Subject: Tethered firefighting drone

Dear design office,

We equip city and industrial fire brigades. They keep asking for a way to bring water to facades and tanks that no ladder reaches, for hours rather than minutes. We want a tethered firefighting drone: a multirotor aircraft that is fed through a cable from a ground station on wheels. We plan to build 60 systems a year.

The aircraft must hold 65 kg in hover for hours. That covers the lance, a 40 mm hose full of water and the cable that hangs from it. We will make the lance to suit your mount. The aircraft may work up to 200 m from the station. The fire engine's generator gives 380 V three-phase, 30 kW at most, on a 63 A five-pin IEC 60309 connector, and ordinary 230 V besides. Crews stand on wet ground, so both supplies need 30 mA earth-fault protection.

If the supply fails, the pilot needs three minutes to land. One dead motor must not bring the aircraft down, and since it flies over streets it must not fall freely if everything fails. The aircraft should meet IP55.

Two firefighters in gloves set it up and pack it away without tools. Packed, the aircraft stands on its own feet on a van floor 1.8 m square. The whole kit, without lance and hose, may weigh 180 kg, and nothing that is lifted off the aircraft by hand may exceed 17 kg.

We can sell it if a system costs us about 40,000 euros to build. Our builder is a small machining and sheet-metal firm with a few fitters. It can't lay up composites, and it pays for hard tooling only where a hundred or more like parts a year come out of it.

Kind regards,
Head of product, fire equipment

The designer's answer:

**What hangs in the air, and for how long**

1. **Weight.** I allow 85 kg for the aircraft with its power units, so it takes off at 150 kg. Landings and pull-ups count as 2 g. A 40 mm hose holds 1.26 kg of water a metre, so 65 kg is used up below 52 m. The hose sets the height, and most of the 200 m of cable lies on the ground.

2. **Rotor size.** Four discs of 1.57 m carry 368 N each. The air goes down at √(368 / (2 × 1.2 × 1.95)) = 8.9 m/s, which is 3.3 kW a disc. At a figure of merit of 0.65 and 85 % electrical efficiency, hover takes 24 kW. Rotors of 1.2 m would need 31 kW, more than the generator gives.

3. **Cable or cells.** An hour at 24 kW from 2.13 kWh batteries of 14.7 kg would weigh 166 kg. The cable has to do the work.

**A dead motor must not end the flight**

4. **Eight rotors in four coaxial pairs.** Four single rotors are cheaper, but losing one tips the aircraft over. In a pair the other rotor takes over.

5. **Rotor torque.** Hover needs 20 kW / 8 = 2.5 kW a shaft, or 15 N m at 1,600 rpm. The direct-drive motor gives 24 N m, and 45 N m at peak. A rotor left alone needs 5 kW, or 22 N m at 2,200 rpm. That exceeds the motor's 4 kW rating, so it is for landing only.

6. **Motor bearings.** The shaft is pressed through two 6004 inner rings. A 14 mm spacer between them keeps the pressing force off the balls.

7. **Blades.** Carbon blades are lighter, but the builder can't lay them up and bought ones strain the cost aim. Each blade is two moulded PA6-GF30 shells bonded into a closed box; 960 blades a year justify the moulds. At 2,200 rpm a blade of about 0.35 kg pulls 0.35 × 230² × 0.36 = 6.7 kN. Its 16 × 12 bush bears on the eye with 35 MPa. The eye's creep and fatigue are still to be worked out.

**30 kW through a thin cable**

8. **1000 V DC.** At 400 V the current is 2.5 times as high, and equal loss needs 6.25 times the copper. At 1000 V and 30 A the tether is 5.5 mm thick and weighs 45 g/m.

9. **Two packs of one shape.** The converter (two modules of 12.5 kW) hangs in the right basket and a 52 V, 41 Ah battery in the left, so they balance. The battery feeds the 58.8 V bus through an ideal diode. It holds 2.13 kWh, which lasts 2.13 / 24 h = 5.3 minutes.

10. **Winch.** Loose cable on the ground gets trodden on, so a drum keeps it taut, except on long flights at full load. Fifty metres in the air weigh 22 N. The servo gives 3.8 N m at the drum, which is 29 N even at the rim of its 260 mm flanges. A screw-driven fairlead spreads the turns, with 100 N against a cable pull of 46 N at the servo's rated torque, on a nearly empty drum.

**From 3.2 m across to a van floor**

11. **Folding arms.** With blades folded and arms rigid, the motors still span 1648 + 226 = 1874 mm. Arms that come off would need heavy power connectors. Each arm therefore folds 132° about an upright pin. All four go the same way round, so they miss each other.

12. **Fold joint.** At 2 g a pair lifts 736 N, 630 mm from the fold: 464 N m. The pin's lugs, 75 mm apart, take it as 6.2 kN. On the other side a cam lever draws the faces together with 1.5 kN. At 105 mm from the pin this holds 158 N m, or 250 N sideways at the motor. A spring plunger secures the lever, and two switches report joint and lever shut.

13. **Arm tubes.** Bought carbon tubes, 60 × 56, weigh 0.56 kg/m against 0.98 for aluminium. At the root socket's mouth the stress is 736 × 913 / 5114 = 131 MPa.

**Dry electronics, firm feet**

14. **Frame.** Two 3 mm decks stand 80 mm apart on box beams and milled root sockets. Beams, bulkheads, grommets and gasketed hatches close the bay between them. The motor controllers sit outside, potted.

15. **Load carrier.** Two folded hangers and a crossbeam are welded into one frame, which carries baskets, lance and tether. The lance slides onto a T-rail and is pinned. Two M6 screws hold the rail, each with 638 N at 2 g.

16. **Undercarriage.** Bolted and bonded tubes with nylon tees need no bending or welding below the leg sockets.

17. **Last resort.** A bought parachute canister for 175 kg sits behind the frame with nothing over its lid. Its bridle goes to the rear root sockets.

**Making it at 60 a year**

- Decks, hangers, converter shells, station panels and winch cheeks: laser-cut aluminium sheet, some of it folded. Holes keep clear of the bends.
- Beams, legs, skids and braces: sawn stock.
- Root sockets, knuckles, levers, motor mounts, hoops and blade clamps: milled 6061.
- Motor bases, bells, shafts and spacers: turned.
- Tees, fan rings, nose, covers, and converter lid and foot: sintered PA12. They need no tools or draft, but they do need play in their bores.
- Blades, baskets, controller housings and straps: moulded, at 120 or more of each a year, with draft.
- Corner posts and heat sinks: extruded.
- Bought: motor stators and magnets, controllers, power modules, battery, rectifier, servo, switchgear, sensors, tether, castors.

**Cables**

- Each pack feeds the busbars by two 95 mm² leads through a keyed plug.
- The arms' power leads run inside the tubes. Two loose turns in the inner tube supply the length that folding draws out.
- In the station, three-phase power goes through breaker, contactor, rectifier, fuse, DC contactor and slip ring to the tether. With the tether unplugged, a pilot pair opens and the 1000 V is off.
- The station's breakers don't protect the leads that feed them. The 230 V lead's plug therefore has a 30 mA breaker of its own. For the three-phase lead the kit has a bought box with a 63 A plug, a 30 mA breaker of type B and a 63 A outlet; it stands on the fire engine, beside the generator's outlet.

**Assembly and service**

1. Join lower deck, beams, bulkheads and root sockets; fit the electronics; close the upper deck.
2. Bolt on the carrier with its baskets, then the parachute, then the undercarriage; lower the converter and the battery into the baskets.
3. Build motors aside; fit them to the outer arms; pin the folds and fit the latches.
4. Fit sockets, hatches, covers and nose; blades last.
5. Build the station from its base plate up, the top plate and lid last.

The battery lifts out once its plug and plunger are pulled; the converter's tether lead must also be undone at its terminal. Each blade comes off with one screw.

**Check against the brief**

- 65 kg for hours: not met by the sum, and still to be tested. It holds at 150 kg take-off, but the pieces add up to about 21 kg more than I allowed. The supply would then sustain only some 45 kg, with the battery covering the rest for a while. Those 21 kg must come off, for the generator can't feed a larger converter; or would 40 kg do, with less than 32 m of hose? That hovers on 24 × (146 / 150)^1.5 = 23 kW; 50 kg would take 25.5.
- 200 m: met, 240 m on the drum. The wound tether heats up, so for hours at full load all but one layer must be paid out. The crew's instructions have loose cable spread out, for a heap heats up too, and taped off, with the brigade's hose ramps where crews cross. The control board warns the pilot and, before the coil overheats, cuts the 1000 V, so that the aircraft lands on its battery.
- 30 kW supply: to be tested. Hover takes about 28 kW into the tether, which leaves little for rectifier losses. At today's weight the converter runs at its full 25 kW. That puts 28 × 25 / 24 = 29 kW into the tether, so a rectifier losing the usual 5 % overloads the generator: its current limit must be set to 28.5 A at most, which leaves the converter 28.5 × 24 / 28 = 24.4 kW.
- 30 mA protection on both supplies: fitted at the generator end of both leads, in the 230 V plug and in the three-phase breaker box, and again in the station. All of these breakers trip only if the generator's neutral is bonded to its earth conductor, which is to be checked.
- Three minutes to land: 5.3 calculated, about 4.4 at the higher mass; to be tested. Helping the converter drains the battery, so the flight controller starts the landing at 85 % charge, which leaves 0.85 × 4.4 = 3.7 minutes if all the charge is usable, which isn't shown. At the higher mass the battery gives 29,200 / 52 = 560 A, so its 500 A plug and socket must grow unless the weight comes down.
- One dead motor: to be tested. At the higher mass the rotor left alone takes 5 × (171 / 150)^1.5 = 6.1 kW; how long the 4 kW motor bears that must be calculated first.
- No free fall: canister for 175 kg fitted, against about 171 kg by the sum of the pieces with full payload; descent speed to be tested, and the opening pull on the bridle's M8 eye bolts to be worked out.
- IP55: not met by the motors, otherwise to be tested. The motors are open to cooling air and rely on coated windings; they need potted stators. Potting closes the gaps between the coils, through which most of the cooling air goes, so a new way for the air has to be worked out and tested.
- Gloves, no tools: arms, blades, battery and tether plug work by hand; to be tested with gloves. The converter stays in for packing, since its tether lead is wired to a terminal. Without its battery the aircraft weighs 85 + 21 − 14.7 = 91 kg, too much for two to lift into the van; a ramp or tail lift is to be settled with the buyer.
- Van floor: met. The outermost motors fold to 613 mm from the middle and the blades reach about 130 mm further, so it packs into about 1.5 × 1.3 m.
- 180 kg: not shown yet, 147 kg by design and about 168 kg by the sum of the pieces, both with 4 kg allowed for the breaker box. The 12 kg left must also cover the potting and, unless the fire engine carries it, the three-phase lead; both are to be weighed.
- 17 kg by hand: met for the battery, 14.7 kg and about 16 kg with its leads and plug. The converter, about 15 kg without them, is to be weighed complete.
- Lance and 40 mm hose: mount provided; the jet's reaction is to be tested.
- 40,000 euros: not costed. Moulded blades, sintered covers and sawn tubes serve it. All pieces must be priced before release.
- Other weak spots: the blades have not been whirled. I estimate flutter only above 3,000 rpm, against 2,200 at most, or 2,200 × √(171 / 150) = 2,350 at the higher mass. Before the first flight they must be spun in a closed pit, in air, at a fifth more: 2,820 rpm. The station also runs only with its second, 230 V lead plugged in.

**Next steps**

The model that follows has neither the lower weight nor the potted stators. All these steps hold up its release.

1. Make safe: work out the blades' eyes and the bridle's eye bolts, spin the blades in the pit, and check the generator's neutral.
2. Settle weight or payload with the buyer.
3. Pot the stators, find their cooling air a new way and test it.
4. Price all pieces.

design.py (build123d, millimetres) builds the pieces and their assembly, and ends with product, the parts list, where each made piece names the folder of its shop programs. Its other words: bodies: what moves as one, the first standing still; joins: how the copies of a body hold; joints: a tree, each at 0 in the pose drawn; stops: copies that meet at the end of a range; couples: gears, screws, belts and cables; cables: drawn only; order: each copy with the way it comes from, and how far; show: about six seconds of the product at work; beside: lies by the product; yearly: how many are made in a year; spec: the ratings, loads, sizes and flows of such a product; drives: what moves each axis; tools: tool points with their payload; balances: it walks, flies, swims or balances; tolerances: datums, sizes and fits that matter, by piece. Part 1 of 6:

FILE: design.py
"""Tethered firefighting multirotor: aircraft with four folding arms and eight rotors, and its ground power and winch station."""
from collections import defaultdict
from math import acos, asin, cos, degrees, pi, radians, sin, sqrt, tan

from build123d import *

# Standard fasteners, by thread: pitch, clearance hole, head across, head high, key
PITCH = {3: 0.5, 4: 0.7, 5: 0.8, 6: 1, 8: 1.25, 12: 1.75}
CLEAR = {3: 3.4, 4: 4.5, 5: 5.5, 6: 6.6, 8: 9}
CAP_HEAD = {3: (5.5, 3, 2.5), 4: (7, 4, 3), 5: (8.5, 5, 4), 6: (10, 6, 5), 8: (13, 8, 6)}
BUTTON_HEAD = {3: (5.7, 1.65, 2), 4: (7.6, 2.2, 2.5), 5: (9.5, 2.75, 3), 6: (10.5, 3.3, 4), 8: (14, 4.4, 5)}
SUNK_HEAD = {4: (8.96, 2.48, 2.5), 5: (11.2, 3.1, 3), 6: (13.44, 3.72, 4)}
HEX_HEAD = {6: (10, 4)}
LOCK_NUT = {4: (7, 3.2, 5), 5: (8, 4.7, 6.2), 6: (10, 5.2, 7), 8: (13, 6.8, 9.2)}
CLINCH = {4: (5.4, 0.9, 7.9, 2), 5: (6.4, 0.9, 8.7, 2), 8: (10.5, 1.4, 12.7, 5.5)}  # self-clinching nuts: hole, shank, body across, body high
SET_L, STUD_D, STUD_L = 6, 6, 16
TAPPER_D, TAPPER_PILOT, TAPPER_CLEAR = 3.5, 2.7, 4
X, Y, Z = Vector(1, 0, 0), Vector(0, 1, 0), Vector(0, 0, 1)
CUT, KEEP = Mode.SUBTRACT, Mode.INTERSECT
# Layout of the aircraft: nose toward -y
MOTOR_XY = 824  # 2330 over the diagonal
DIHEDRAL = 4
FRONT_AZIMUTH, REAR_AZIMUTH = -50.5, 45  # right-hand arms
FRONT_REACH, REAR_REACH = 958, 856  # middle of the root socket to the motors' axis
FRONT_FOLD, REAR_FOLD = 630, 465  # fold to the motors' axis
TUBE_D, TUBE_BORE, TUBE_SEAT = 60, 56, 60.2
# Frame: two decks, with beams and root sockets between them
FRAME_Z, FRAME_H, DECK_T = 665, 80, 3
FLOOR_Z, ROOF_Z = FRAME_Z - FRAME_H / 2, FRAME_Z + FRAME_H / 2 + DECK_T
BELLY_Z = FLOOR_Z - DECK_T
BEAM_W, BEAM_WALL, BEAM_R, CROSS_PORT, PORT_Z = 20, 2, 0.5, 60, -18
CRUSH_D, CRUSH_WALL, CRUSH_HOLE = 10, 2, 10.2  # sleeves that carry the deck bolts through the beams
CROSS_L, CROSS_YS, CROSS_BOLTS = 296, (-62, 205), (-120, 0, 120)
SIDE_L, SIDE_X, SIDE_Y, SIDE_BOLTS = 170, 205, 64, (-64, 0, 64)
ROOT_L, ROOT_W, ROOT_R, ROOT_WAIST = 90, 76, 5, 68
ROOT_SCREW_X, ROOT_SCREW_Y, ROOT_TAP = 37, 28, 15
ROOT_STOP, ROOT_PIN_X, ROOT_PIN_D, ROOT_PIN_L = -39, -20, 6, 65  # a shoulder and a cross pin set the tube's reach and roll
ROOT_DOWELS, ROOT_DOWEL_D, ROOT_DOWEL_L, ROOT_DOWEL_IN = [Vector(-18, 28), Vector(18, -28)], 6, 12, 9
ROOT_EYE_Y, ROOT_EYE_TAP, COLLAR_D, COLLAR_L, ROOT_COLLAR_X = 24, 12, 74, 12, 56
BULKHEAD_LEG, BULKHEAD_T, BULKHEAD_RIM, SEAL_D, SEAL_Z = 64, 3, 8, 32, 12  # close the bay's corners
SEAL_LEADS = [(9, Vector(-6.5, 4)), (9, Vector(6.5, 4)), (5, Vector(5, -7)), (3, Vector(-4, -7))]  # minus, plus, CAN and lock switches
TONGUE = [(62, -186, 10), (140, -132, 10)]  # the lower deck's nose
# Undercarriage
SKID_D, SKID_L, SKID_Z, SKID_X, SKID_TOE, SKID_AHEAD = 38, 740, 25, 438, 6, 380
LEG_D, LEG_WALL, LEG_LEAN, LEG_AZIMUTHS = 35, 2, 22.5, (-37.5, 10)
FLANGE_T, SLEEVE_D, SLEEVE_WALL, SLEEVE_L, SLEEVE_BOLT, LEG_TOP = 6, 45, 4.8, 100, 70, 14
BRACE_D, BRACE_Z, BRACE_END = 30, 388, 24
TEE_WALL, TEE_RUN, TEE_BRANCH, TEE_PLAY = 3.5, 80, 70, 0.4
CAP_L = 60
# Hangers, crossbeam and baskets
BASKET_X, BASKET_Y, BASKET_Z = 402, 32, 130
BASKET_W, BASKET_L, BASKET_H, BASKET_CORNER, BASKET_WALL, BASKET_DRAFT = 160, 352, 276, 23, 3, 1
BASKET_RIM, BASKET_LIP, RIB_OUT, LADDER_W, LADDER_RUNGS = 13, 12, 2.5, 64, (30, 60, 175, 205, 235)
BASKET_BOLTS, BASKET_BOLT_ZS, LOCK_Z, LOCK_HOLE = (-70, 70), (65, 225), 205, 16.5
BASKET_WASHER_D, BASKET_WASHER_T = 18, 2  # ISO 7094, inside the basket: they spread the bolts' load on its wall
BUFFER_YS, BUFFER_Z, BUFFER_HOLE, BUFFER_H, PIN_HOLE = (-115, 115), 240, 8, 10.5, 9
RAMP_W, RAMP_DEEP, RAMP_H = 17, 8, 14  # under each pack, to push the lock's pin aside
PLUNGER_D, PLUNGER_THREAD, PLUNGER_PIN, PLUNGER_OUT, PLUNGER_NUT = 16, 26, 8, 14, 8
HANGER_T, HANGER_X, HANGER_KNEE, HANGER_FOOT_Z = 5, 230, 466, 180  # its tail backs the basket's inner wall
HANGER_W, HANGER_PORT_Z = 190, BELLY_Z - 52
HANGER_WINDOW, HANGER_WINDOW_Z = 90, 130  # lightens the tail between the rows of bolts
GUSSET_T, GUSSET_Y, GUSSET_TOP, GUSSET_X = 3, 46, 590, 303
TRAY_W, TRAY_H, TRAY_T, TRAY_Z = 120, 62, 2, 482
DRAIN_X, DRAIN_D = 205, 8  # in the crossbeam's floor
RAIL_L, RAIL_SCREWS, RAIL_TAP, ANCHOR_X, TOOL_SOCKET_X, TOOL_SOCKET_D = 110, (-35, 35), 14, -70, -130, 16
BACKING_T, BACKING = 8, (-86, 30, -55, 55)  # spreads the hose and tether loads to the crossbeam's walls
RAIL_NECK, RAIL_FOOT, RAIL_NECK_H, RAIL_H, RAIL_STOP, RAIL_PIN = 34, 54, 14, 24, 10, 8.2  # the lance slides on from the front, against a stop, and is pinned
# Converter and battery: the same outside
PACK_W, PACK_L, PACK_H, PACK_TOP = 132, 310, 268, 66
SHELL_T, FOOT_H, PACK_SCREWS, PACK_SCREW_Z = 1.5, 20, (-125, 125), 11
SINK_W, SINK_H, SINK_BASE, SINK_FINS, FIN_H, FIN_T, SINK_X, SINK_TAP = 200, 215, 8, 37, 21, 2, 30, 12
SINK_Z, SINK_PITCH = 6, (SINK_W - FIN_T) / (SINK_FINS - 1)
COMB_T, COMB_TOOTH, COMB_DEEP, COMB_PLAY, COMB_LEAD = 6, 2.5, 6.5, 0.2, 1.5  # under the lid, holds the heat sinks' tops
MODULE_T, MODULE_YS, MODULE_ZS, SINK_FEET = 31, (-82.5, 82.5), (20, 195), (-60, 60)
PACK_FAN, PACK_FAN_PITCH, PACK_FAN_YS, PACK_FAN_Z, OUTLET_W, INLET_XS = 60, 50, (-85, 85), 6, 40, (-40, -32, -24, 24, 32, 40)
# Motor, from its foot on the mount
BASE_D, BASE_H, BASE_WALL, BASE_PILOT, BASE_VENTS, VENT_D, VENT_Z = 182, 16, 2.5, 92, 48, 4, 10
STATOR_D, STATOR_BORE, STATOR_Z, STATOR_H = 155, 124, 22, 16
TOWER_D, TOWER_H, SPOKE_W, MOTOR_BOLT, MOTOR_TAP = 50, 44, 6, 43, 14
BEARING_D, BEARING_W, BEARING_ZS, SHAFT_D = 42, 12, (6, 32), 20  # 6004, sealed
RING_SPACER_D, RING_SPACER_BORE, RING_SPACER_COLLAR_D, RING_SPACER_COLLAR_T = 24, 20.2, 36, 2  # between the inner rings; its collar centres it in the base until the shaft is in
LEAD_AT, LEAD_D = Vector(-35, 0, 0), 18
BELL_D, BELL_Z, BELL_ROOF, BELL_TOP, BELL_HUB = 176, 20, 46, 50, 57
MAGNET_D, MAGNET_BORE, MAGNET_H = 171, 157, 20
BELL_VENT_R, BELL_VENT_D, FAN_SCREW_R = 70, 16, 56
UPPER_FAN_D, LOWER_FAN_D, FAN_FOOT, FAN_RIM, FAN_TOP, FAN_VANES = 210, 226, 40, 60, 63, 36
# Rotor head
PIN_D, PIN_Z, LUG_GAP, LUG_T, LUG_R = 10, 90, 64.4, 11, 11  # one pin serves teeter and fold
PIN_GRIP = LUG_GAP + 2 * LUG_T
BUSH_D, BUSH_L = 12, 12
HOOP_W, HOOP_WINDOW, HOOP_TOP, HOOP_TAP = 24, 108, 118, 14
CLAMP_L, CLAMP_W, CLAMP_WAIST, CLAMP_Z, CLAMP_TOP = 206, 62, 50, 64, 101
PIVOT_X, SLOT_Z, SLOT_H, SLOT_X, SHOULDER_L = 66, 74.5, 15.7, 41, 25
SHOULDER_Z, PIVOT_BOSS_D, PIVOT_BOSS_Z = SLOT_Z - 3.5, 16, 58  # the blade screw's shoulder sits in both jaws, and its thread in a boss under them
JAW_X, JAW_LEAD, PAD_T, PIVOT_BORE = 84, 1, 8, 17
UPPER_TEETER, LOWER_TEETER = 5, 3  # lift bends the lower blades 25 toward their arm, and they pass over the packs
DOWEL_D, DOWEL_L, DOWEL_IN = 3, 10, 6  # centre the hoop on the bell
# Blade, from its pivot: station, leading edge, chord, thickness, pitch angle
EYE_R, EYE_T, EYE_BUSH, WASHER_T = 22, 12, 16, 1.5
BLADE_ROWS = [(30, 21, 42, 11.6, 0), (55, 22, 45, 12, 2), (85, 24, 56, 13, 9), (115, 27, 80, 14, 16), (150, 30, 102, 14, 20), (200, 31, 102, 13, 18.5),
              (300, 29, 92, 11.5, 14), (420, 25, 78, 9.5, 11), (540, 20, 64, 7.5, 9), (640, 15, 52, 5.6, 7.5), (695, 10, 43, 4.4, 7), (721, 0, 26, 2.8, 6.5)]
BLADE_SHAPE = [(0, 0), (0.04, 0.6), (0.13, 0.92), (0.27, 1), (0.55, 0.66), (0.8, 0.24), (1, 0)]  # along the chord, and the share of the thickness
BLADE_HOLLOW = [(0.14, 0), (0.2, 0.75), (0.3, 1), (0.55, 0.5), (0.7, 0)]  # the solid nose keeps the mass forward
BLADE_SKINS, HOLLOW_FROM, HOLLOW_TO = (4.5, 4, 3, 2.2, 2, 2, 2, 2, 2, 2, 1.6, 1), 55, 560
BLADE_LAND, BLADE_BOND, PEG_D, PEG_H, PEG_ROW, PEG_ALONG = 1.5, 0.1, 3, 2, 6, 0.07
# Motor mount
MOUNT_W, MOUNT_H, MOUNT_WALL, MOUNT_FLANGE, NICHE_X, NICHE_Y = 108, 104, 3, 8, 32, 34
BOSS_D, BOSS_L, MOUNT_CROSS, WAY_D, PILOT_DEEP, LAMP_HOLE = 68, 38, -76, 52, 2.5, 5
# Fold, from its parting face
KNUCKLE_W, RIB_W, RIB_H, HINGE_Y, FOLD = 72, 18, 82, 54, 132
INNER_BLOCK, INNER_L, INNER_CROSS = 38, 90, -68
OUTER_BLOCK, OUTER_L, OUTER_CROSS, TUBE_STOP = 24, 72, 60, 14
LATCH_Y, LATCH_H, LATCH_SLOT, LATCH_OUT, DRAW_X = -51, 40, 10, -64, -12
LIP_Y, LIP_H = -59.4, 2  # keeps the shut cam from rolling off its seat
CAM_R, CAM_THROW, CAM_PAST, LEVER_CRANK, LEVER_TAIL, LEVER_T = 13, 4, 15, -55, -137, 7
LEVER_POCKET, LEVER_POCKET_DEEP = (-46, 4, -12, 12), 1.5
BARREL_D, BARREL_FLATS, BARREL_HOLE, FORK_GAP, DRAW_L = 16, 13, 8.2, 18, 80
STACK_H, KEEPER_GAP = 3.9, 0.3  # the lock nut squeezes four disc springs by 0.4, to pull 1.5 kN; the jam nut only keeps the open barrel
CATCH_AT, CATCH_PIN, CATCH_TRAVEL = Vector(-30, -53.5), 4, 4  # safety catch
TONGUE_X, TONGUE_W, TONGUE_T, TONGUE_TIP, TONGUE_TAP, TONGUE_RAMP, RAMP_ANGLE = -34, 22, 9, -42, 8, 7, 30
SWITCH_AT, SWITCH_D, SWITCH_PORT, HEEL_R, LATCH_PIN_D = Vector(0, -24, 31), 6.1, 112, 19, 8
# Controller housing, from the motors' axis
FRONT_HOUSING, REAR_HOUSING, HOUSING_L, HOUSING_H, HOUSING_Y, HOUSING_WALL = -229, -170, 150, 104, 84, 2.5
STRAP_GAP, STRAP_H, STRAP_T, FORK_T = 0.3, 82, 3, 10
ESC_L, ESC_W, ESC_Z, ESC_SCREW, WIRE_PORTS, WIRE_PORT_D = 150, 50, 26, 70, (-30, 30), 28
# Nose shell: the corners of its right half
SHELL_TOP, SHELL_WALL, SHELL_X, SHELL_REAR = 730, 2.5, 189, 68
BROW, CREASE, CHIN, JAW, TEMPLE, CROWN = (95, -152, 718), (48, -211, 658), (70, -196, 573), (186, -132, 618), (189, -95, 712), (80, -128, 730)
SHELL_SCREWS = [Vector(x * s, y) for x, y in ((108, -25), (70, 48)) for s in (-1, 1)]
EYE_AT, EYE_AZIMUTH, CAMERA_D = Vector(198, -160, 664), -28, 22
POD_W, POD_H, POD_L, POD_PLAY = 54, 66, 76, 0.6
TURRET_Y, TURRET_D, TURRET_H, TURRET_CAP, TURRET_WALL, LENS_D = -60, 130, 172, 34, 2.5, 12
MOAT_W, MOAT_DEEP, TIE_MOUNT_D, TIE_MOUNT_H = 6, 2, 10, 8
RADAR_D, RADAR_H = 104, 150
# Shoulder covers and satellite antennas
COVER_TOP, COVER_HEM, ANTENNA_X, ANTENNA_Y, ANTENNA_D, COLLAR_Z = 722, 642, 188, 16, 55, 744
COVER_SCREWS = [Vector(172, 85), Vector(172, 138), Vector(60, 190)]
# Between the decks
CONTROLLER_AT, RADIO_AT, HUB_AT, BUS_AT = Vector(0, -125), Vector(96, -4), Vector(0, -7), Vector(0, 126)
CHUTE_AT, CHUTE_W, CHUTE_L, CHUTE_H, CHUTE_PLATE_T = Vector(0, 305, 490), 200, 130, 180, 4  # behind the frame, with nothing over its lid
CHUTE_SCREW_XS, CHUTE_SCREW_ZS, CHUTE_FOOT_Z = (-70, 0, 70), (545, 595), 533  # in its front wall
HUB_W, HUB_L, BOARD_T, BOARD_R, STANDOFF_H = 100, 76, 1.6, 3, 10
BAR_L, BAR_W, BAR_T, BAR_Y, BAR_Z, BAR_STUDS, BAR_SCREW = 224, 30, 6, 30, 14, (-88, -66, 66, 88), 105
BUS_HATCH, HUB_HATCH, HATCH_T, HATCH_LAP, GASKET_T, GASKET_SET = (-116, 116, 70, 182), (-100, 100, -52, 38), 2, 10, 2, 1.7
FUSES, HATCH_PORT = [Vector(-70, -4), Vector(-92, -4)], Vector(0, -29)
SOCKET_XS, SOCKET_D, SOCKET_FOOT, SOCKET_PITCH, SOCKET_TOP = (-32, 32), 36, 4, 22, ROOF_Z + 8
PLUG_KEY_W, PLUG_KEY_R, PLUG_KEY_PLAY = 4, 13, 0.2  # on the plus side of each power plug
DECK_PORTS, ANTENNA_PORTS, GROMMET_D = [Vector(0, 46), Vector(88, -100), Vector(-110, 46)], [Vector(-176, 24), Vector(176, 24)], 20
# Ground station, from its front left corner on the ground
STATION_AT, STATION_TURN = (-232, -1003, 0), -1.5
CASE_L, CASE_W, CASE_Z, CASE_TOP, CASE_R = 600, 440, 70, 490, 10
BASE_T, TOP_T, PANEL_T, POST_FACE, POST_WING, POST_PORT, PANEL_SCREW = 3, 4, 1.5, 16, 34, 10, 25
POST_T, POST_TAP, WINDOW_T, BLOCK_W = 4, 15, 3, 20
PANEL_SCREW_ZS = [100 + 90 * k for k in range(5)]
CASTOR_XS, CASTOR_YS, CASTOR_TURNS, CASTOR_PITCH, CASTOR_TRAIL, WHEEL_D = (55, 545), (42, 398), (72, 180, 35, -90), 48, 23, 50
FAN_XS, FAN_Z, FAN_SIZE, FAN_PITCH, GUARD_W, FAN_DEEP = (254, 442), 307, 92, 82.5, 106, 38
HANDLE_Z, HANDLE_SCREWS, BAIL_W, BAIL_DROP, BAIL_D, BAIL_AXIS = 442, (-54, -20, 20, 54), 92, 50, 9, (-9, 8)
SLOT, WINDOW, SCREEN = (178, 538, 341, 392), (244, 470, 128, 316), (40, 202, 165, 257)
BUTTONS, KNOB_AT, KEY_AT, PORTS = [Vector(64, 382), Vector(179, 60)], Vector(230, 60), Vector(511, 200), [Vector(68, 80), Vector(129, 58)]
MAINS_PLUG_AT, MAINS_PLUG_R = (490, -1400), 19
INLET_AT, INLET_W, INLET_HOLE, INLET_PITCH = Vector(CASE_L, 300, 132), 100, 68, 84  # IEC 60309, 63 A, five pins
ANGLE_L, ANGLE_DOWN, ANGLE_IN, ANGLE_T, ANGLE_TAPS, ANGLE_TAP_IN = 130, 60, 30, 5, (-45, 45), 18  # behind handles and hinges
EARTH_Z, EARTH_XS = 130, {"Front": 540, "Right": 160, "Rear": 60, "Left": 220}
FLOOR_EARTH, TOP_EARTH, CHEEK_EARTH = Vector(580, 340), Vector(570, 130), (105, 260)
EARTH_BAR_AT, EARTH_BAR_L, EARTH_BAR_H, EARTH_WAYS = Vector(580, 180), 150, 14, 10
VENT_ZS, VENT_SLOTS, VENT_W, VENT_H, VENT_PITCH, HOOD_L, HOOD_OUT = (116, 310), 28, 6, 70, 10.5, 310, 30
BREAKERS_AT, BREAKER_RAIL_L, BREAKER_SPACER, THERMOMETER_Z = Vector(492, 300), 146, 55, 240  # on the rear wall
STOP_AT, GLAND_AT, AERIAL_AT = Vector(90, CASE_W, 420), Vector(CASE_L, 100, 110), Vector(CASE_L, 85, 462)
LID_L, LID_W, LID_H, LID_OPEN, LID_PIN_Z, HINGE_YS, HINGE_BLOCK = 440, 380, 56, 116, 484, (110, 330), 28
LID_GAP = 16  # under the free end, for the tether
LEAF, LEAF_T, LEAF_BARREL, LEAF_PITCH = 50, 6, 13, 30
# Winch
DRUM_AT, DRUM_W, CORE_D, CORE_WALL, DRUM_D, DRUM_T, COIL_D = Vector(358, 205, 305), 300, 160, 3, 260, 5, 230
CORE_PORT_D, CORE_PORT_Z, KEY_DEEP, ROD_TAP = 12, 25, 3.5, 12
CHEEK_GAP, CHEEK_T, CHEEK_FOOT, CHEEK_SCREWS = 340, 4, 34, (105, 220, 335)
JOURNAL_D, JOURNAL_L, JOURNAL_BORE, UNIT_PITCH, PULLEY_Z, KEY_Z = 20, 71, 10, 71, 40, (45, 65)
SET_Z = {"Bearing insert": 16.5, "Slip ring rotor": 4, "pulley": 23.5}
UNIT_FOOT, UNIT_HOLE, WASHER_8, PULLEY_HUB = 8, 10, 1.6, 7
SERVO_W, SERVO_SHAFT, SERVO_FLANGE, SERVO_PLATE_T, SPACER_L, BELT_SET = 60, 14, 7, 5, 10, 2
BELT_PITCH, BELT_TEETH, BELT_W, PINION_TEETH, WHEEL_TEETH, BELT_CENTRES, BELT_SLANT = 5, 120, 15, 20, 60, 197.43, -30
GUIDE_Y, GUIDE_Z, SCREW_Z, TIE_AT, EYE_Y, WIND_X, WIND_REACH = 384, 474, 444, (85, 425), 366, 270, 155
TRUMPET_R, EYE_BORE, EYE_SPIGOT = 17, 9, 16  # the fairlead bends the tether at three diameters
RECTIFIER_W, RECTIFIER_L, RECTIFIER_H, RECTIFIER_AT = 300, 380, 86, Vector(DRUM_AT.X, 232)
DUCT_W, DUCT_Y, DUCT_TOP, DUCT_FOOT, INTAKES, INTAKE_W, INTAKE_PITCH = 262, (3, 41.5), 84, 18, 19, 10, 13.5
DIN_AT, DIN_L, SERVO_L = Vector(98, 246), 244, 145
DRIP_L, DRIP_W, DRIP_H = 320, 392, 12
BREAKERS = {"Lead breaker": (18, 85, 75), "Main breaker": (72, 85, 75)}
SWITCHGEAR = {"Earth terminal": (24, 86, 50), "Mains contactor": (55, 90, 110), "Control supply": (40, 110, 115), "Tether fuse": (23, 110, 70), "Tether contactor": (45, 80, 80), "Winch drive": (48, 110, 140)}
CONTROL_W, CONTROL_L, CONTROL_AT = 110, 80, (150, 395)
RESISTOR_W, RESISTOR_L, RESISTOR_H, RESISTOR_BODY, RESISTOR_LUG, RESISTOR_PITCH, RESISTOR_AT = 40, 165, 20, 135, 2, 152, (320, 330)


# ---------------------------------------------------------------- features
def polar(r, degrees, z=0):
    return Vector(r * cos(radians(degrees)), r * sin(radians(degrees)), z)


def ring_of(r, count, z=0, start=0):
    return [polar(r, start + 360 * k / count, z) for k in range(count)]


def grid(xs, ys, z=0):
    return [Vector(x, y, z) for x in xs for y in ys]


def both(v, middle=0):
    return (middle - v, middle + v)


def facing(at, way):
    """A place at a point, with its z along a direction."""
    return Plane(origin=at, z_dir=way).location


def mirrored(half):
    """A closed outline from its half on the +x side."""
    return [*half, *((-p[0], *p[1:]) for p in reversed(half) if p[0])]


def outline(points):
    """A face through corners (x, y), or (x, y, radius) where they are rounded."""
    ends = []
    for k, p in enumerate(points):
        here, back, on = (Vector(q[0], q[1]) for q in (p, points[k - 1], points[(k + 1) % len(points)]))
        if len(p) < 3 or not p[2]:
            ends.append((here,))
            continue
        u, v = (back - here).normalized(), (on - here).normalized()
        half = radians(u.get_angle(v)) / 2
        ends.append((here + u * p[2] / tan(half), here + (u + v).normalized() * (p[2] / sin(half) - p[2]), here + v * p[2] / tan(half)))
    edges = []
    for this, following in zip(ends, ends[1:] + ends[:1]):
        if len(this) == 3:
            edges.append(Edge.make_three_point_arc(*this))
        if (this[-1] - following[0]).length > 1e-5:
            edges.append(Edge.make_line(this[-1], following[0]))
    return Face(Wire(edges))


def oblong(x0, x1, y0, y1, r=0):
    return [(x0, y0, r), (x1, y0, r), (x1, y1, r), (x0, y1, r)]


def inset(box, by):
    return (box[0] + by, box[1] - by, box[2] + by, box[3] - by)


def octagon(w, h, corner, r=0):
    return mirrored([(w / 2 - corner, -h / 2, r), (w / 2, corner - h / 2, r), (w / 2, h / 2 - corner, r), (w / 2 - corner, h / 2, r)])


def prism(shape, low, high, along="z", mode=Mode.ADD):
    """An outline extruded along z (drawn in x, y), along x (in y, z) or along y (in x, z)."""
    plane, way = {"z": (Plane.XY, Z), "x": (Plane.YZ, X), "y": (Plane.XZ, Y)}[along]
    face = outline(shape) if isinstance(shape, list) else shape
    extrude(Pos(way * low) * plane.location * face, amount=high - low, dir=way, mode=mode)


def block(x0, x1, y0, y1, z0, z1, r=0, mode=Mode.ADD):
    prism(oblong(x0, x1, y0, y1, r), z0, z1, mode=mode)


def rods(d, spots, way, length, mode=Mode.ADD):
    """Cylinders that start at the spots and run one way."""
    with Locations(*[facing(p, way) for p in spots]):
        Cylinder(d / 2, length, align=(Align.CENTER, Align.CENTER, Align.MIN), mode=mode)


def holes(d, spots, way, depth):
    rods(d, spots, way, depth, CUT)


def tapped(m, spots, way, depth):
    """Blind threads, with the tap drill three pitches deeper."""
    holes(m, spots, way, depth)
    holes(m - PITCH[m], spots, way, depth + 3 * PITCH[m])


def sunk(m, spots, way, depth):
    """Clearance holes, countersunk for ISO 10642."""
    holes(CLEAR[m], spots, way, depth)
    with Locations(*[facing(p, way) for p in spots]):
        Cone(SUNK_HEAD[m][0] / 2, m / 2, SUNK_HEAD[m][1], align=(Align.CENTER, Align.CENTER, Align.MIN), mode=CUT)


def turned(profile, mode=Mode.ADD, at=Location()):
    """A profile (r, z) revolved about z."""
    revolve(at * Plane.XZ.location * outline(profile), Axis.Z.located(at), mode=mode)


def lofted(sections, mode=Mode.ADD, at=Location()):
    """Straight walls between level outlines, each (z, corners)."""
    loft([at * Pos(0, 0, z) * outline(points) for z, points in sections], ruled=True, mode=mode)


def hexagon(flats):
    return [tuple(p)[:2] for p in ring_of(flats / sqrt(3), 6)]


def strip(path, t, r):
    """The section of sheet t thick that lies left of a path, bent at inside radius r."""
    near, far = [], []
    for k, p in enumerate(path):
        ways = [(Vector(*b) - Vector(*a)).normalized() for a, b in zip(path[max(k - 1, 0):], path[max(k, 1):k + 2])]
        normals = [Z.cross(w) for w in ways]
        q = Vector(*p) + (normals[0] + normals[-1]) * t / (1 + normals[0].dot(normals[-1]))
        turn = ways[0].cross(ways[-1]).Z
        radii = (0, 0) if len(ways) == 1 else (r + t, r) if turn > 0 else (r, r + t)
        near.append((*p, radii[0]))
        far.append((q.X, q.Y, radii[1]))
    return near + far[::-1]


def tray(length, width, height, t):
    """A sheet with its four edges bent up, round the origin."""
    for span, run, along in ((length, width, "y"), (width, length, "x")):
        side = strip([(-span / 2, height), (-span / 2, 0), (span / 2, 0), (span / 2, height)], t, t)
        prism(side, -run / 2 + 2 * t + 0.5, run / 2 - 2 * t - 0.5, along)


# ---------------------------------------------------------------- standard parts
def make_screw(standard, d, length):
    lead = min(0.12 * d, 0.6)
    shank = [(0, -length), (d / 2 - lead, -length), (d / 2, lead - length)]
    with BuildPart() as screw:
        if standard == "ISO4017":
            turned([*shank, (d / 2, 0), (0, 0)])
            prism(hexagon(HEX_HEAD[d][0]), 0, HEX_HEAD[d][1])
        elif standard == "TAPPING":
            turned([(0, -length), (0.35, -length), (d / 2, 0.8 * d - length), (d / 2, 0), (3.3, 0), (3.3, 1.7), (2.2, 2.9), (0, 2.9)])
            prism(hexagon(2.5), 1.4, 2.9, mode=CUT)
        else:
            across, high, key = {"ISO4762": CAP_HEAD, "ISO7380": BUTTON_HEAD, "ISO10642": SUNK_HEAD}[standard][d]
            head = {"ISO4762": [(d / 2, 0), (across / 2, 0), (across / 2, 0.9 * high), (0.45 * across, high), (0, high)],
                    "ISO7380": [(d / 2, 0), (across / 2, 0), (across / 2, 0.5 * high, 0.3 * high), (0.22 * across, high), (0, high)],
                    "ISO10642": [(d / 2, -high), (across / 2, 0), (0, 0)]}[standard]
            turned(shank + head)
            prism(hexagon(key), head[-1][1] - 0.55 * high, head[-1][1], mode=CUT)
    return screw.part


def make_set_screw():
    with BuildPart() as screw:
        turned([(0, -SET_L), (1.52, -SET_L), (2, 0.48 - SET_L), (2, 0), (0, 0)])
        prism(hexagon(2), -2, 0, mode=CUT)
    return screw.part


def make_lock_nut(d):
    flats, body, high = LOCK_NUT[d]
    with BuildPart() as nut:
        prism(hexagon(flats), 0, body)
        turned([(0, body), (0.47 * flats, body), (0.4 * flats, high), (0, high)])
        holes(d, [Vector()], Z, high)
    return nut.part


def make_ring(bore, outside, thick, edge=0):
    with BuildPart() as ring:
        turned(oblong(bore / 2, outside / 2, 0, thick, edge))
    return ring.part


def make_dowel(d, length):
    with BuildPart() as dowel:
        turned([(0, 0), (0.45 * d, 0), (d / 2, 0.15 * d), (d / 2, length - 0.15 * d), (0.45 * d, length), (0, length)])
    return dowel.part


def make_spring_pin(d, length):
    r = d / 2
    with BuildPart() as pin:
        turned([(0.625 * r, 0), (0.8 * r, 0), (r, 1.8), (r, length - 1.8), (0.8 * r, length), (0.625 * r, length)])
        block(-r, 0, -0.5, 0.5, 0, length, mode=CUT)  # its slot lies in the line of the load
    return pin.part


def make_disc_spring(bore, outside, thick, high):
    with BuildPart() as disc:
        turned([(outside / 2, 0), (outside / 2, thick), (bore / 2, high), (bore / 2, high - thick)])
    return disc.part


def make_panel_nut(thread, flats, thick=3):
    with BuildPart() as nut:
        prism(hexagon(flats), 0, thick)
        holes(thread, [Vector()], Z, thick)
    return nut.part


def make_clinch_nut(d):
    hole, shank, across, high = CLINCH[d]
    with BuildPart() as nut:
        turned([(d / 2, -shank), (hole / 2, -shank), (hole / 2, 0), (across / 2, 0), (across / 2, high), (d / 2, high)])
    return nut.part


def make_standoff():
    with BuildPart() as standoff:
        prism(hexagon(5.5), 0, STANDOFF_H)
        rods(3, [Vector()], -Z, 6)
        holes(3, [Z * STANDOFF_H], -Z, 7)
    return standoff.part


# ---------------------------------------------------------------- frame
def arm_frame(side, front):
    """At the middle of the motor mount, x outward along the tube; side is 1 on the right."""
    azimuth, reach = (FRONT_AZIMUTH, FRONT_REACH) if front else (REAR_AZIMUTH, REAR_REACH)
    centre = Pos(side * MOTOR_XY, -MOTOR_XY if front else MOTOR_XY, FRAME_Z + reach * sin(radians(DIHEDRAL)))
    return centre * Rot(0, 0, azimuth if side > 0 else 180 - azimuth) * Rot(0, -DIHEDRAL, 0)


def root_frame(side, front):
    return arm_frame(side, front) * Pos(-(FRONT_REACH if front else REAR_REACH), 0, 0) * Rot(0, DIHEDRAL, 0)


def on_root(front, x, y, *radius, side=1):
    p = (root_frame(side, front) * Pos(x, y, 0)).position
    return (p.X, p.Y, *radius)


CORNERS = [(side, front) for front in (True, False) for side in (-1, 1)]
ROOT_SCREWS = grid(both(ROOT_SCREW_X), both(ROOT_SCREW_Y))
BEAM_SPOTS = grid(CROSS_BOLTS, CROSS_YS) + grid(both(SIDE_X), [SIDE_Y + y for y in SIDE_BOLTS])
DECK_DOWELS = [Vector(*on_root(front, p.X, p.Y, side=side)) for side, front in CORNERS for p in ROOT_DOWELS]
BRIDLE_EYES = {side: Vector(*on_root(False, 0, side * ROOT_EYE_Y, side=side), ROOF_Z) for side in (-1, 1)}


def deck_edge(margin=0):
    """The right half of a deck's outline, from the front beam round both root sockets to the rear beam."""
    a, b, edge = ROOT_L / 2 + margin, ROOT_W / 2 + margin, BEAM_W / 2 + 8 + margin
    front, rear, side = CROSS_YS[0] - edge, CROSS_YS[1] + edge, SIDE_X + edge

    def meet(is_front, y, index, value):
        p, q = Vector(*on_root(is_front, -a, y)), Vector(*on_root(is_front, a, y))
        return (*tuple(p + (q - p) * (value - tuple(p)[index]) / tuple(q - p)[index])[:2], 6)

    return [meet(True, -b, 1, front), on_root(True, a, -b, 6), on_root(True, a, b, 6), meet(True, b, 0, side),
            meet(False, -b, 0, side), on_root(False, a, -b, 6), on_root(False, a, b, 6), meet(False, b, 1, rear)]


def deck(points):
    prism(mirrored(points), 0, DECK_T)
    holes(CLEAR[6], [Vector(*on_root(front, p.X, p.Y, side=side)) for side, front in CORNERS for p in ROOT_SCREWS], Z, DECK_T)
    holes(CLEAR[5], BEAM_SPOTS, Z, DECK_T)
    holes(ROOT_DOWEL_D + 0.1, DECK_DOWELS, Z, DECK_T)


def make_lower_deck():
    with BuildPart() as plate:
        deck([*TONGUE, (TONGUE[1][0], deck_edge()[0][1], 6), *deck_edge()])
        holes(CLEAR[4], CONTROLLER_SCREWS + PILOT_SCREWS + RADIO_SCREWS + [at + p for at in FUSES for p in FUSE_SCREWS], Z, DECK_T)
        holes(TAPPER_CLEAR, [BUS_AT + p for p in BUS_FEET], Z, DECK_T)
        holes(3, [HUB_AT + p for p in HUB_HOLES], Z, DECK_T)
        holes(GROMMET_D, DECK_PORTS, Z, DECK_T)
    return plate.part


def make_upper_deck():
    with BuildPart() as plate:
        deck(deck_edge())
        for box in (HUB_HATCH, BUS_HATCH):
            block(*inset(box, HATCH_LAP), 0, DECK_T, 4, CUT)
        holes(3, ROOF_THREADS, Z, DECK_T)
        holes(CLEAR[8], [p - Z * ROOF_Z for p in BRIDLE_EYES.values()], Z, DECK_T)
        holes(GROMMET_D, ANTENNA_PORTS, Z, DECK_T)
    return plate.part


def make_grommet(sheet):
    """Its membrane, which closes round the leads, is left out"""
    r = GROMMET_D / 2
    with BuildPart() as grommet:
        turned([(7, -2), (r, -2), (r + 1.2, 0), (r, 0), (r, sheet), (r + 2.5, sheet), (r + 2.5, sheet + 2, 1), (7, sheet + 2)])
    return grommet.part


def bulkhead_frame(side, front):
    """Across a corner of the bay, x outward."""
    inward = BEAM_W / 2 + BULKHEAD_LEG / 2
    at = Vector(side * (SIDE_X - inward), CROSS_YS[0] + inward if front else CROSS_YS[1] - inward, FRAME_Z)
    return Plane(at, x_dir=(side, -1 if front else 1, 0), z_dir=Z).location


SEAL_PLACE = Plane((BULKHEAD_T / 2, 0, SEAL_Z), x_dir=-Y, z_dir=-X).location


def make_bulkhead():
    half, t, h = BULKHEAD_LEG / sqrt(2), BULKHEAD_T / 2, FRAME_H / 2
    with BuildPart() as bulkhead:
        prism([(t, t - half), (t, half - t), (3 - BULKHEAD_RIM, half + BULKHEAD_RIM - 3), (-BULKHEAD_RIM, half + BULKHEAD_RIM - 6), (-BULKHEAD_RIM, 6 - half - BULKHEAD_RIM), (3 - BULKHEAD_RIM, 3 - half - BULKHEAD_RIM)], -h, h)
        prism(oblong(*both(half - 4), *both(h - BULKHEAD_T), 4), -BULKHEAD_RIM, -t, "x", CUT)
        holes(SEAL_D, [Vector(t, 0, SEAL_Z)], -X, BULKHEAD_T)
    return bulkhead.part


def make_lead_seal():
    r = SEAL_D / 2
    with BuildPart() as seal:
        turned([(0, -3), (r, -3), (r + 1.2, 0), (r, 0), (r, BULKHEAD_T), (r + 3, BULKHEAD_T), (r + 3, BULKHEAD_T + 3, 1), (0, BULKHEAD_T + 3)])
        for d, at in SEAL_LEADS:
            holes(d, [at - Z * 3], Z, BULKHEAD_T + 6)
    return seal.part


def beam(length, bolts):
    with BuildPart() as box:
        prism(oblong(*both(BEAM_W / 2), *both(FRAME_H / 2), BEAM_R), *both(length / 2), "x")
        prism(oblong(*both(BEAM_W / 2 - BEAM_WALL), *both(FRAME_H / 2 - BEAM_WALL)), *both(length / 2), "x", CUT)
        holes(CRUSH_HOLE, grid(bolts, [0], FRAME_H / 2), -Z, FRAME_H)
    return box.part


def make_cross_beam():
    with BuildPart() as box:
        add(beam(CROSS_L, CROSS_BOLTS))
        holes(GROMMET_D, grid(both(CROSS_PORT), [BEAM_W / 2], PORT_Z), -Y, BEAM_W)
    return box.part


def make_side_beam():
    return beam(SIDE_L, SIDE_BOLTS)


def make_crush_sleeve():
    return tube(CRUSH_D, CRUSH_WALL, FRAME_H)


ROOT_AXIS = Vector(cos(radians(DIHEDRAL)), 0, sin(radians(DIHEDRAL)))


def make_root_socket():
    w, h, waist = ROOT_W / 2, FRAME_H / 2, ROOT_WAIST / 2
    with BuildPart() as socket:
        prism(mirrored([(w, -h, ROOT_R), (w, 18 - h, 10), (waist, 28 - h, 12), (waist, h - 28, 12), (w, h - 18, 10), (w, h, ROOT_R)]), *both(ROOT_L / 2), "x")
        holes(TUBE_SEAT, [ROOT_AXIS * ROOT_STOP], ROOT_AXIS, ROOT_L)
        holes(WAY_D, [ROOT_AXIS * ROOT_STOP], -ROOT_AXIS, ROOT_L)
        holes(ROOT_PIN_D, [ROOT_AXIS * ROOT_PIN_X + Y * w], -Y, ROOT_W)
        for way in (Z, -Z):
            tapped(6, [p - way * h for p in ROOT_SCREWS], way, ROOT_TAP)
            holes(ROOT_DOWEL_D, [p - way * h for p in ROOT_DOWELS], way, ROOT_DOWEL_IN + 1)
        tapped(8, grid([0], both(ROOT_EYE_Y), h), -Z, ROOT_EYE_TAP)
    return socket.part


def make_tube_collar():
    with BuildPart() as collar:
        turned([(TUBE_D / 2 + 0.15, 0), (COLLAR_D / 2, 0, 2), (COLLAR_D / 2, COLLAR_L, 5), (TUBE_D / 2 + 0.15, COLLAR_L)])
    return collar.part


# ---------------------------------------------------------------- undercarriage
LEG_SPAN = (BELLY_Z - FLANGE_T - SKID_Z) / cos(radians(LEG_LEAN))
LEG_L = round(LEG_SPAN - LEG_TOP - SKID_D / 2 - 8)
SKID_WAY = polar(1, 90 - SKID_TOE)


def flipped(v, side):
    return Vector(side * v.X, v.Y, v.Z)


def leg_line(front):
    """The top of a right leg, and the way down it to the skid."""
    way = polar(sin(radians(LEG_LEAN)), LEG_AZIMUTHS[not front], -cos(radians(LEG_LEAN)))
    top, across = Vector(*on_root(front, 0, 0), BELLY_Z - FLANGE_T), SKID_WAY.cross(Z)
    return top + across * (Vector(SKID_X, 0) - top - way * LEG_SPAN).dot(across), way


def brace_end(front):
    top, way = leg_line(front)
    return top + way * (BRACE_Z - top.Z) / way.Z


def make_leg_flange():
    with BuildPart() as flange:
        block(*both(ROOT_L / 2), *both(ROOT_W / 2), 0, FLANGE_T, 6)
        holes(CLEAR[6], ROOT_SCREWS, Z, FLANGE_T)
        holes(12, [Vector()], Z, FLANGE_T)
    return flange.part


def make_leg_sleeve():
    with BuildPart() as sleeve:
        turned(oblong(SLEEVE_D / 2 - SLEEVE_WALL, SLEEVE_D / 2, -SLEEVE_D, SLEEVE_L))
        split(bisect_by=Plane((0, 0, 0), z_dir=(-sin(radians(LEG_LEAN)), 0, cos(radians(LEG_LEAN)))))
        holes(CLEAR[5], [Vector(0, SLEEVE_D / 2, SLEEVE_BOLT)], -Y, SLEEVE_D)
    return sleeve.part


def tube(d, wall, length, cross=()):
    """A tube along z, with bolt holes (at, size) across it along y."""
    with BuildPart() as pipe:
        turned(oblong(d / 2 - wall, d / 2, 0, length))
        for at, size in cross:
            holes(size, [Vector(0, d / 2, at)], -Y, d)
    return pipe.part


def make_leg():
    return tube(LEG_D, LEG_WALL, LEG_L, [(SLEEVE_BOLT - LEG_TOP, CLEAR[5])])


def make_skid():
    return tube(SKID_D, LEG_WALL, SKID_L)


def brace_length(front):
    return 2 * round(brace_end(front).X - BRACE_END - 4)


def make_front_brace():
    return tube(BRACE_D, LEG_WALL, brace_length(True))


def make_rear_brace():
    return tube(BRACE_D, LEG_WALL, brace_length(False))


def tee(run_d, branch_d, angle):
    """A sleeve along z, and a socket at an angle to it in the x-z plane."""
    way = Vector(sin(radians(angle)), 0, cos(radians(angle)))
    with BuildPart() as fitting:
        r, h = run_d / 2 + TEE_WALL, TEE_RUN / 2
        turned([(0, -h), (r - 1.5, -h), (r, 4 - h), (r, h - 4), (r - 1.5, h), (0, h)])
        r = branch_d / 2 + TEE_WALL
        turned([(0, 0), (r, 0), (r, TEE_BRANCH - 4), (r - 1.5, TEE_BRANCH), (0, TEE_BRANCH)], at=Rot(0, angle, 0) * Rot(0, 0, 90))
        holes(run_d + TEE_PLAY, [-Z * h], Z, TEE_RUN)
        holes(branch_d + TEE_PLAY, [way * (run_d / 2 + 7.5)], way, TEE_BRANCH)
    return fitting.part


def make_front_skid_tee():
    return tee(SKID_D, LEG_D, SKID_WAY.get_angle(-leg_line(True)[1]))


def make_rear_skid_tee():
    return tee(SKID_D, LEG_D, SKID_WAY.get_angle(-leg_line(False)[1]))


def make_front_brace_tee():
    return tee(LEG_D, BRACE_D, leg_line(True)[1].get_angle(-X))


def make_rear_brace_tee():
    return tee(LEG_D, BRACE_D, leg_line(False)[1].get_angle(-X))


def make_skid_cap():
    with BuildPart() as cap:
        turned([(0, 10), (SKID_Z, 10, 2), (SKID_Z, -16), (SKID_D / 2 + 2.5, 10 - CAP_L), (SKID_D / 2 - 0.5, 10 - CAP_L), (SKID_D / 2 - 0.5, 0), (0, 0)])
        with Locations((0, 0, 10)), GridLocations(14, 0, 3, 1):
            Box(3, 2 * SKID_Z, 6, mode=CUT)
    return cap.part


# ---------------------------------------------------------------- baskets, and what carries them
DRAFT = tan(radians(BASKET_DRAFT))


def basket_wall(z):
    """Half the basket's width outside, at a height over its floor."""
    return BASKET_W / 2 - (BASKET_H - z) * DRAFT


def basket_section(z, grow=0):
    half = basket_wall(z) + grow
    return z, octagon(2 * half, BASKET_L - BASKET_W + 2 * half, BASKET_CORNER + 0.586 * (half - BASKET_W / 2), 10 + grow)


BASKET_IN = Vector(cos(radians(BASKET_DRAFT)), 0, sin(radians(BASKET_DRAFT)))
BASKET_SPOTS = [Vector(-basket_wall(z), y, z) for y in BASKET_BOLTS for z in BASKET_BOLT_ZS]
LOCK_SPOT = Vector(-basket_wall(LOCK_Z), 0, LOCK_Z)
BUFFER_SPOTS = {side: grid([-side * basket_wall(BUFFER_Z)], BUFFER_YS, BUFFER_Z) for side in (-1, 1)}
BASKET_THROUGH = BASKET_WALL * cos(radians(BASKET_DRAFT))


def basket_moulding():
    lip, top_rung, rail = BASKET_H - BASKET_LIP, LADDER_RUNGS[-1], LADDER_W / 2
    with BuildPart() as basket:
        lofted([basket_section(0), basket_section(BASKET_H)])
        lofted([basket_section(lip, BASKET_RIM + 1), basket_section(BASKET_H, BASKET_RIM)])
        with BuildPart(mode=CUT):
            lofted([basket_section(lip, BASKET_RIM - 1.5), basket_section(BASKET_H - BASKET_WALL, BASKET_RIM - 2.8)])
            lofted([basket_section(0), basket_section(BASKET_H)], CUT)
        with BuildPart():  # a ladder of ribs on each end, over which the wall steps out
            for x in both(rail):
                block(x - 1, x + 1, *both(BASKET_L), LADDER_RUNGS[0], top_rung)
            for z in LADDER_RUNGS[:-1]:
                block(*both(rail), *both(BASKET_L), z, z + 2)
            prism(mirrored([(rail + 1, top_rung), (rail + 2, BASKET_H - 1)]), *both(BASKET_L), "y")
            lofted([basket_section(0, RIB_OUT), basket_section(BASKET_H, RIB_OUT)], KEEP)
        lofted([basket_section(BASKET_WALL, -BASKET_WALL), basket_section(BASKET_H, -BASKET_WALL)], CUT)
        with BuildPart(mode=CUT):
            prism(mirrored([(rail - 2, top_rung + BASKET_WALL), (rail - 1, BASKET_H)]), *both(BASKET_L), "y")
            lofted([basket_section(0, RIB_OUT - BASKET_WALL), basket_section(BASKET_H, RIB_OUT - BASKET_WALL)], KEEP)
        for y in both(SINK_W / 4):  # air and rain leave through the floor
            block(*both(OUTLET_W / 2), *both(42, y), 0, BASKET_WALL, 8, CUT)
    return basket.part


def make_basket():
    with BuildPart() as basket:
        add(basket_moulding())
        holes(CLEAR[5], BASKET_SPOTS, BASKET_IN, 2 * BASKET_WALL)
        holes(LOCK_HOLE, [LOCK_SPOT], BASKET_IN, 2 * BASKET_WALL)
        for side, spots in BUFFER_SPOTS.items():
            holes(BUFFER_HOLE, spots, flipped(BASKET_IN, side), 2 * BASKET_WALL)
    return basket.part


def make_pack_buffer():
    r = BUFFER_HOLE / 2
    with BuildPart() as buffer:
        turned([(0, -6), (r - 0.5, -6), (r + 1.2, -BASKET_WALL), (r, -BASKET_WALL), (r, 0), (11, 0), (5, BUFFER_H, 3), (0, BUFFER_H)])
    return buffer.part


HANGER_BOLTS = [SIDE_Y + y - BASKET_Y for y in SIDE_BOLTS[:2]]


def hanger_wall(z):
    return (BASKET_X - basket_wall(z - BASKET_Z), z)


HANGER_HEEL = hanger_wall(HANGER_KNEE - (hanger_wall(HANGER_KNEE)[0] - HANGER_X))


def make_hanger():
    path = [hanger_wall(HANGER_FOOT_Z), HANGER_HEEL, (HANGER_X, HANGER_KNEE), (HANGER_X, BELLY_Z), (SIDE_X - 16, BELLY_Z)]
    top, w, home = HANGER_BOLTS[1] + 17, HANGER_W / 2, Vector(BASKET_X, 0, BASKET_Z)
    with BuildPart() as hanger:
        prism(strip(path, HANGER_T, 6), *both(w), "y")
        prism(mirrored([(w, HANGER_FOOT_Z - 1), (w, TRAY_Z + TRAY_H), (top, BELLY_Z - 24), (top, BELLY_Z)]), 0, BASKET_X, "x", KEEP)
        holes(CLEAR[5], grid([SIDE_X], HANGER_BOLTS, BELLY_Z), -Z, HANGER_T)
        holes(GROMMET_D, [Vector(HANGER_X, 0, HANGER_PORT_Z)], -X, HANGER_T)
        holes(CLEAR[5], [home + p for p in BASKET_SPOTS], -BASKET_IN, HANGER_T + 1)
        holes(LOCK_HOLE, [home + LOCK_SPOT], -BASKET_IN, HANGER_T + 1)
        with BuildSketch(Plane(home + Vector(-basket_wall(HANGER_WINDOW_Z), 0, HANGER_WINDOW_Z), x_dir=Y, z_dir=BASKET_IN)):
            RectangleRounded(HANGER_WINDOW, HANGER_WINDOW, 10)
        extrude(amount=HANGER_T + 1, both=True, mode=CUT)
    return hanger.part

def make_hanger_gusset():
    """It stands in the hanger's knee, clear of the bend."""
    slope = (HANGER_KNEE - HANGER_HEEL[1]) / (HANGER_HEEL[0] - HANGER_X)
    toe = HANGER_KNEE - slope * (GUSSET_X - HANGER_X)
    with BuildPart() as gusset:
        prism([(HANGER_X, GUSSET_TOP), (HANGER_X, HANGER_KNEE + 6), (HANGER_X + 4, HANGER_KNEE - 4 * slope), (GUSSET_X, toe), (GUSSET_X + 2, toe + 6), (HANGER_X + 6, GUSSET_TOP)], *both(GUSSET_T / 2), "y")
    return gusset.part


def make_crossbeam():
    """Floor and walls are welded to both hangers, so that the three are one frame that doesn't sway."""
    w = TRAY_W / 2
    with BuildPart() as channel:
        prism(strip([(-w, TRAY_H), (-w, 0), (w, 0), (w, TRAY_H)], TRAY_T, TRAY_T), *both(HANGER_X - HANGER_T), "x")
        holes(DRAIN_D, grid(both(DRAIN_X), [0]), Z, TRAY_T)
        holes(CLEAR[6], grid([0], RAIL_SCREWS), Z, TRAY_T)
        holes(CLEAR[8], [X * ANCHOR_X], Z, TRAY_T)
        holes(20.4, [-X * ANCHOR_X], Z, TRAY_T)
        holes(TOOL_SOCKET_D + 0.4, [X * TOOL_SOCKET_X], Z, TRAY_T)
    return channel.part


def make_rail_backing():
    with BuildPart() as plate:
        block(*BACKING, 0, BACKING_T, 6)
        holes(CLEAR[6], grid([0], RAIL_SCREWS), Z, BACKING_T)
        holes(8, [X * ANCHOR_X], Z, BACKING_T)
        block(ANCHOR_X + 16, -18, -40, 40, 0, BACKING_T, 8, CUT)
    return plate.part


def make_lance_rail():
    with BuildPart() as rail:
        block(*both(RAIL_FOOT / 2), *both(RAIL_L / 2), -RAIL_H, 0, 2)
        for side in (-1, 1):
            block(*sorted((side * RAIL_NECK / 2, side * RAIL_FOOT)), -RAIL_L, RAIL_L / 2 - RAIL_STOP, -RAIL_NECK_H, 0, 5.5, CUT)
        tapped(6, grid([0], RAIL_SCREWS), -Z, RAIL_TAP)
        holes(RAIL_PIN, [Vector(RAIL_NECK / 2, 0, -RAIL_NECK_H / 2)], -X, RAIL_NECK)
    return rail.part


def make_eye_bolt():
    with BuildPart() as eye:
        turned([(0, -13), (4, -13), (4, 0), (10, 0), (10, 4), (7, 7), (0, 7)])
        with Locations(Pos(0, 0, 18) * Rot(90, 0, 0)):
            Torus(14, 4)
    return eye.part


def make_tether_grip():
    """Its snap hook hangs in the eye. The tether is laid in its wedge clamp, and goes on slack to the socket"""
    with BuildPart() as grip:
        path = Plane.YZ.location * outline(oblong(-10, 10, -47.5, -2.5, 9.5)).outer_wire()
        sweep(Plane(path @ 0, z_dir=path % 0).location * Face(Wire.make_circle(2.5)), path)
        block(-8, 8, -11, 11, -100, -45, 4)
        block(-2.75, 2.75, -11, -3, -100, -54, mode=CUT)
    return grip.part


def make_tool_socket():
    return bushing(TOOL_SOCKET_D, 14, 22, 12, 2)


def make_tether_socket():
    return bushing(20, 16, 26, 16, 2)


def make_plunger_body():
    with BuildPart() as body:
        turned([(0, -PLUNGER_THREAD), (PLUNGER_D / 2 - 0.9, -PLUNGER_THREAD), (PLUNGER_D / 2, 0.9 - PLUNGER_THREAD), (PLUNGER_D / 2, 0), (0, 0)])
        prism(hexagon(19), 0, 8)
        holes(PLUNGER_PIN + 0.06, [Z * 8], -Z, PLUNGER_THREAD + 8)
    return body.part


def make_plunger_pin():
    r, tip = PLUNGER_PIN / 2, -PLUNGER_THREAD - PLUNGER_PIN
    with BuildPart() as pin:
        turned([(0, tip), (r - 0.6, tip), (r, tip + 0.6), (r, 8.3), (9.6, 8.3), (9.6, 18, 8), (15.5, 25, 3), (15.5, 31, 4), (8, 37.3, 10), (0, 37.3)])
    return pin.part


# ---------------------------------------------------------------- battery and converter
def pack_top():
    """The faceted head that battery and converter share, from z = 0, with its grip."""
    lofted([(0, octagon(PACK_W + 6, PACK_L + 6, 6)), (22, octagon(PACK_W + 6, PACK_L + 6, 14)), (PACK_TOP - 14, octagon(PACK_W - 24, PACK_L - 40, 18))])
    prism(mirrored([(PACK_L / 2 + 1, 10), (PACK_L / 2 + 1, 30), (PACK_L / 2 - 34, PACK_TOP), (62, PACK_TOP), (50, PACK_TOP - 4)]), -19, 19, "x")
    for x in both(34):
        prism(mirrored([(46, PACK_TOP - 34), (56, PACK_TOP)]), x - 15, x + 15, "x", CUT)
    prism(oblong(-44, 44, PACK_TOP - 34, PACK_TOP - 16, 6), -20, 20, "x", CUT)


def lock_ramps(floor):
    for side in (-1, 1):
        prism([(side * (PACK_W / 2 - RAMP_DEEP), floor), (side * PACK_W / 2, floor), (side * PACK_W / 2, floor + RAMP_H)], *both(RAMP_W / 2), "y", CUT)


def make_battery():
    with BuildPart() as battery:
        pack_top()
        block(*both(PACK_W / 2), *both(PACK_L / 2), -PACK_H, 0, 3)
        lock_ramps(-PACK_H)
        for side in (-1, 1):  # it locks either way round
            holes(PIN_HOLE, [Vector(side * PACK_W / 2, 0, LOCK_Z - BASKET_WALL - PACK_H)], -X * side, 10)
    return battery.part
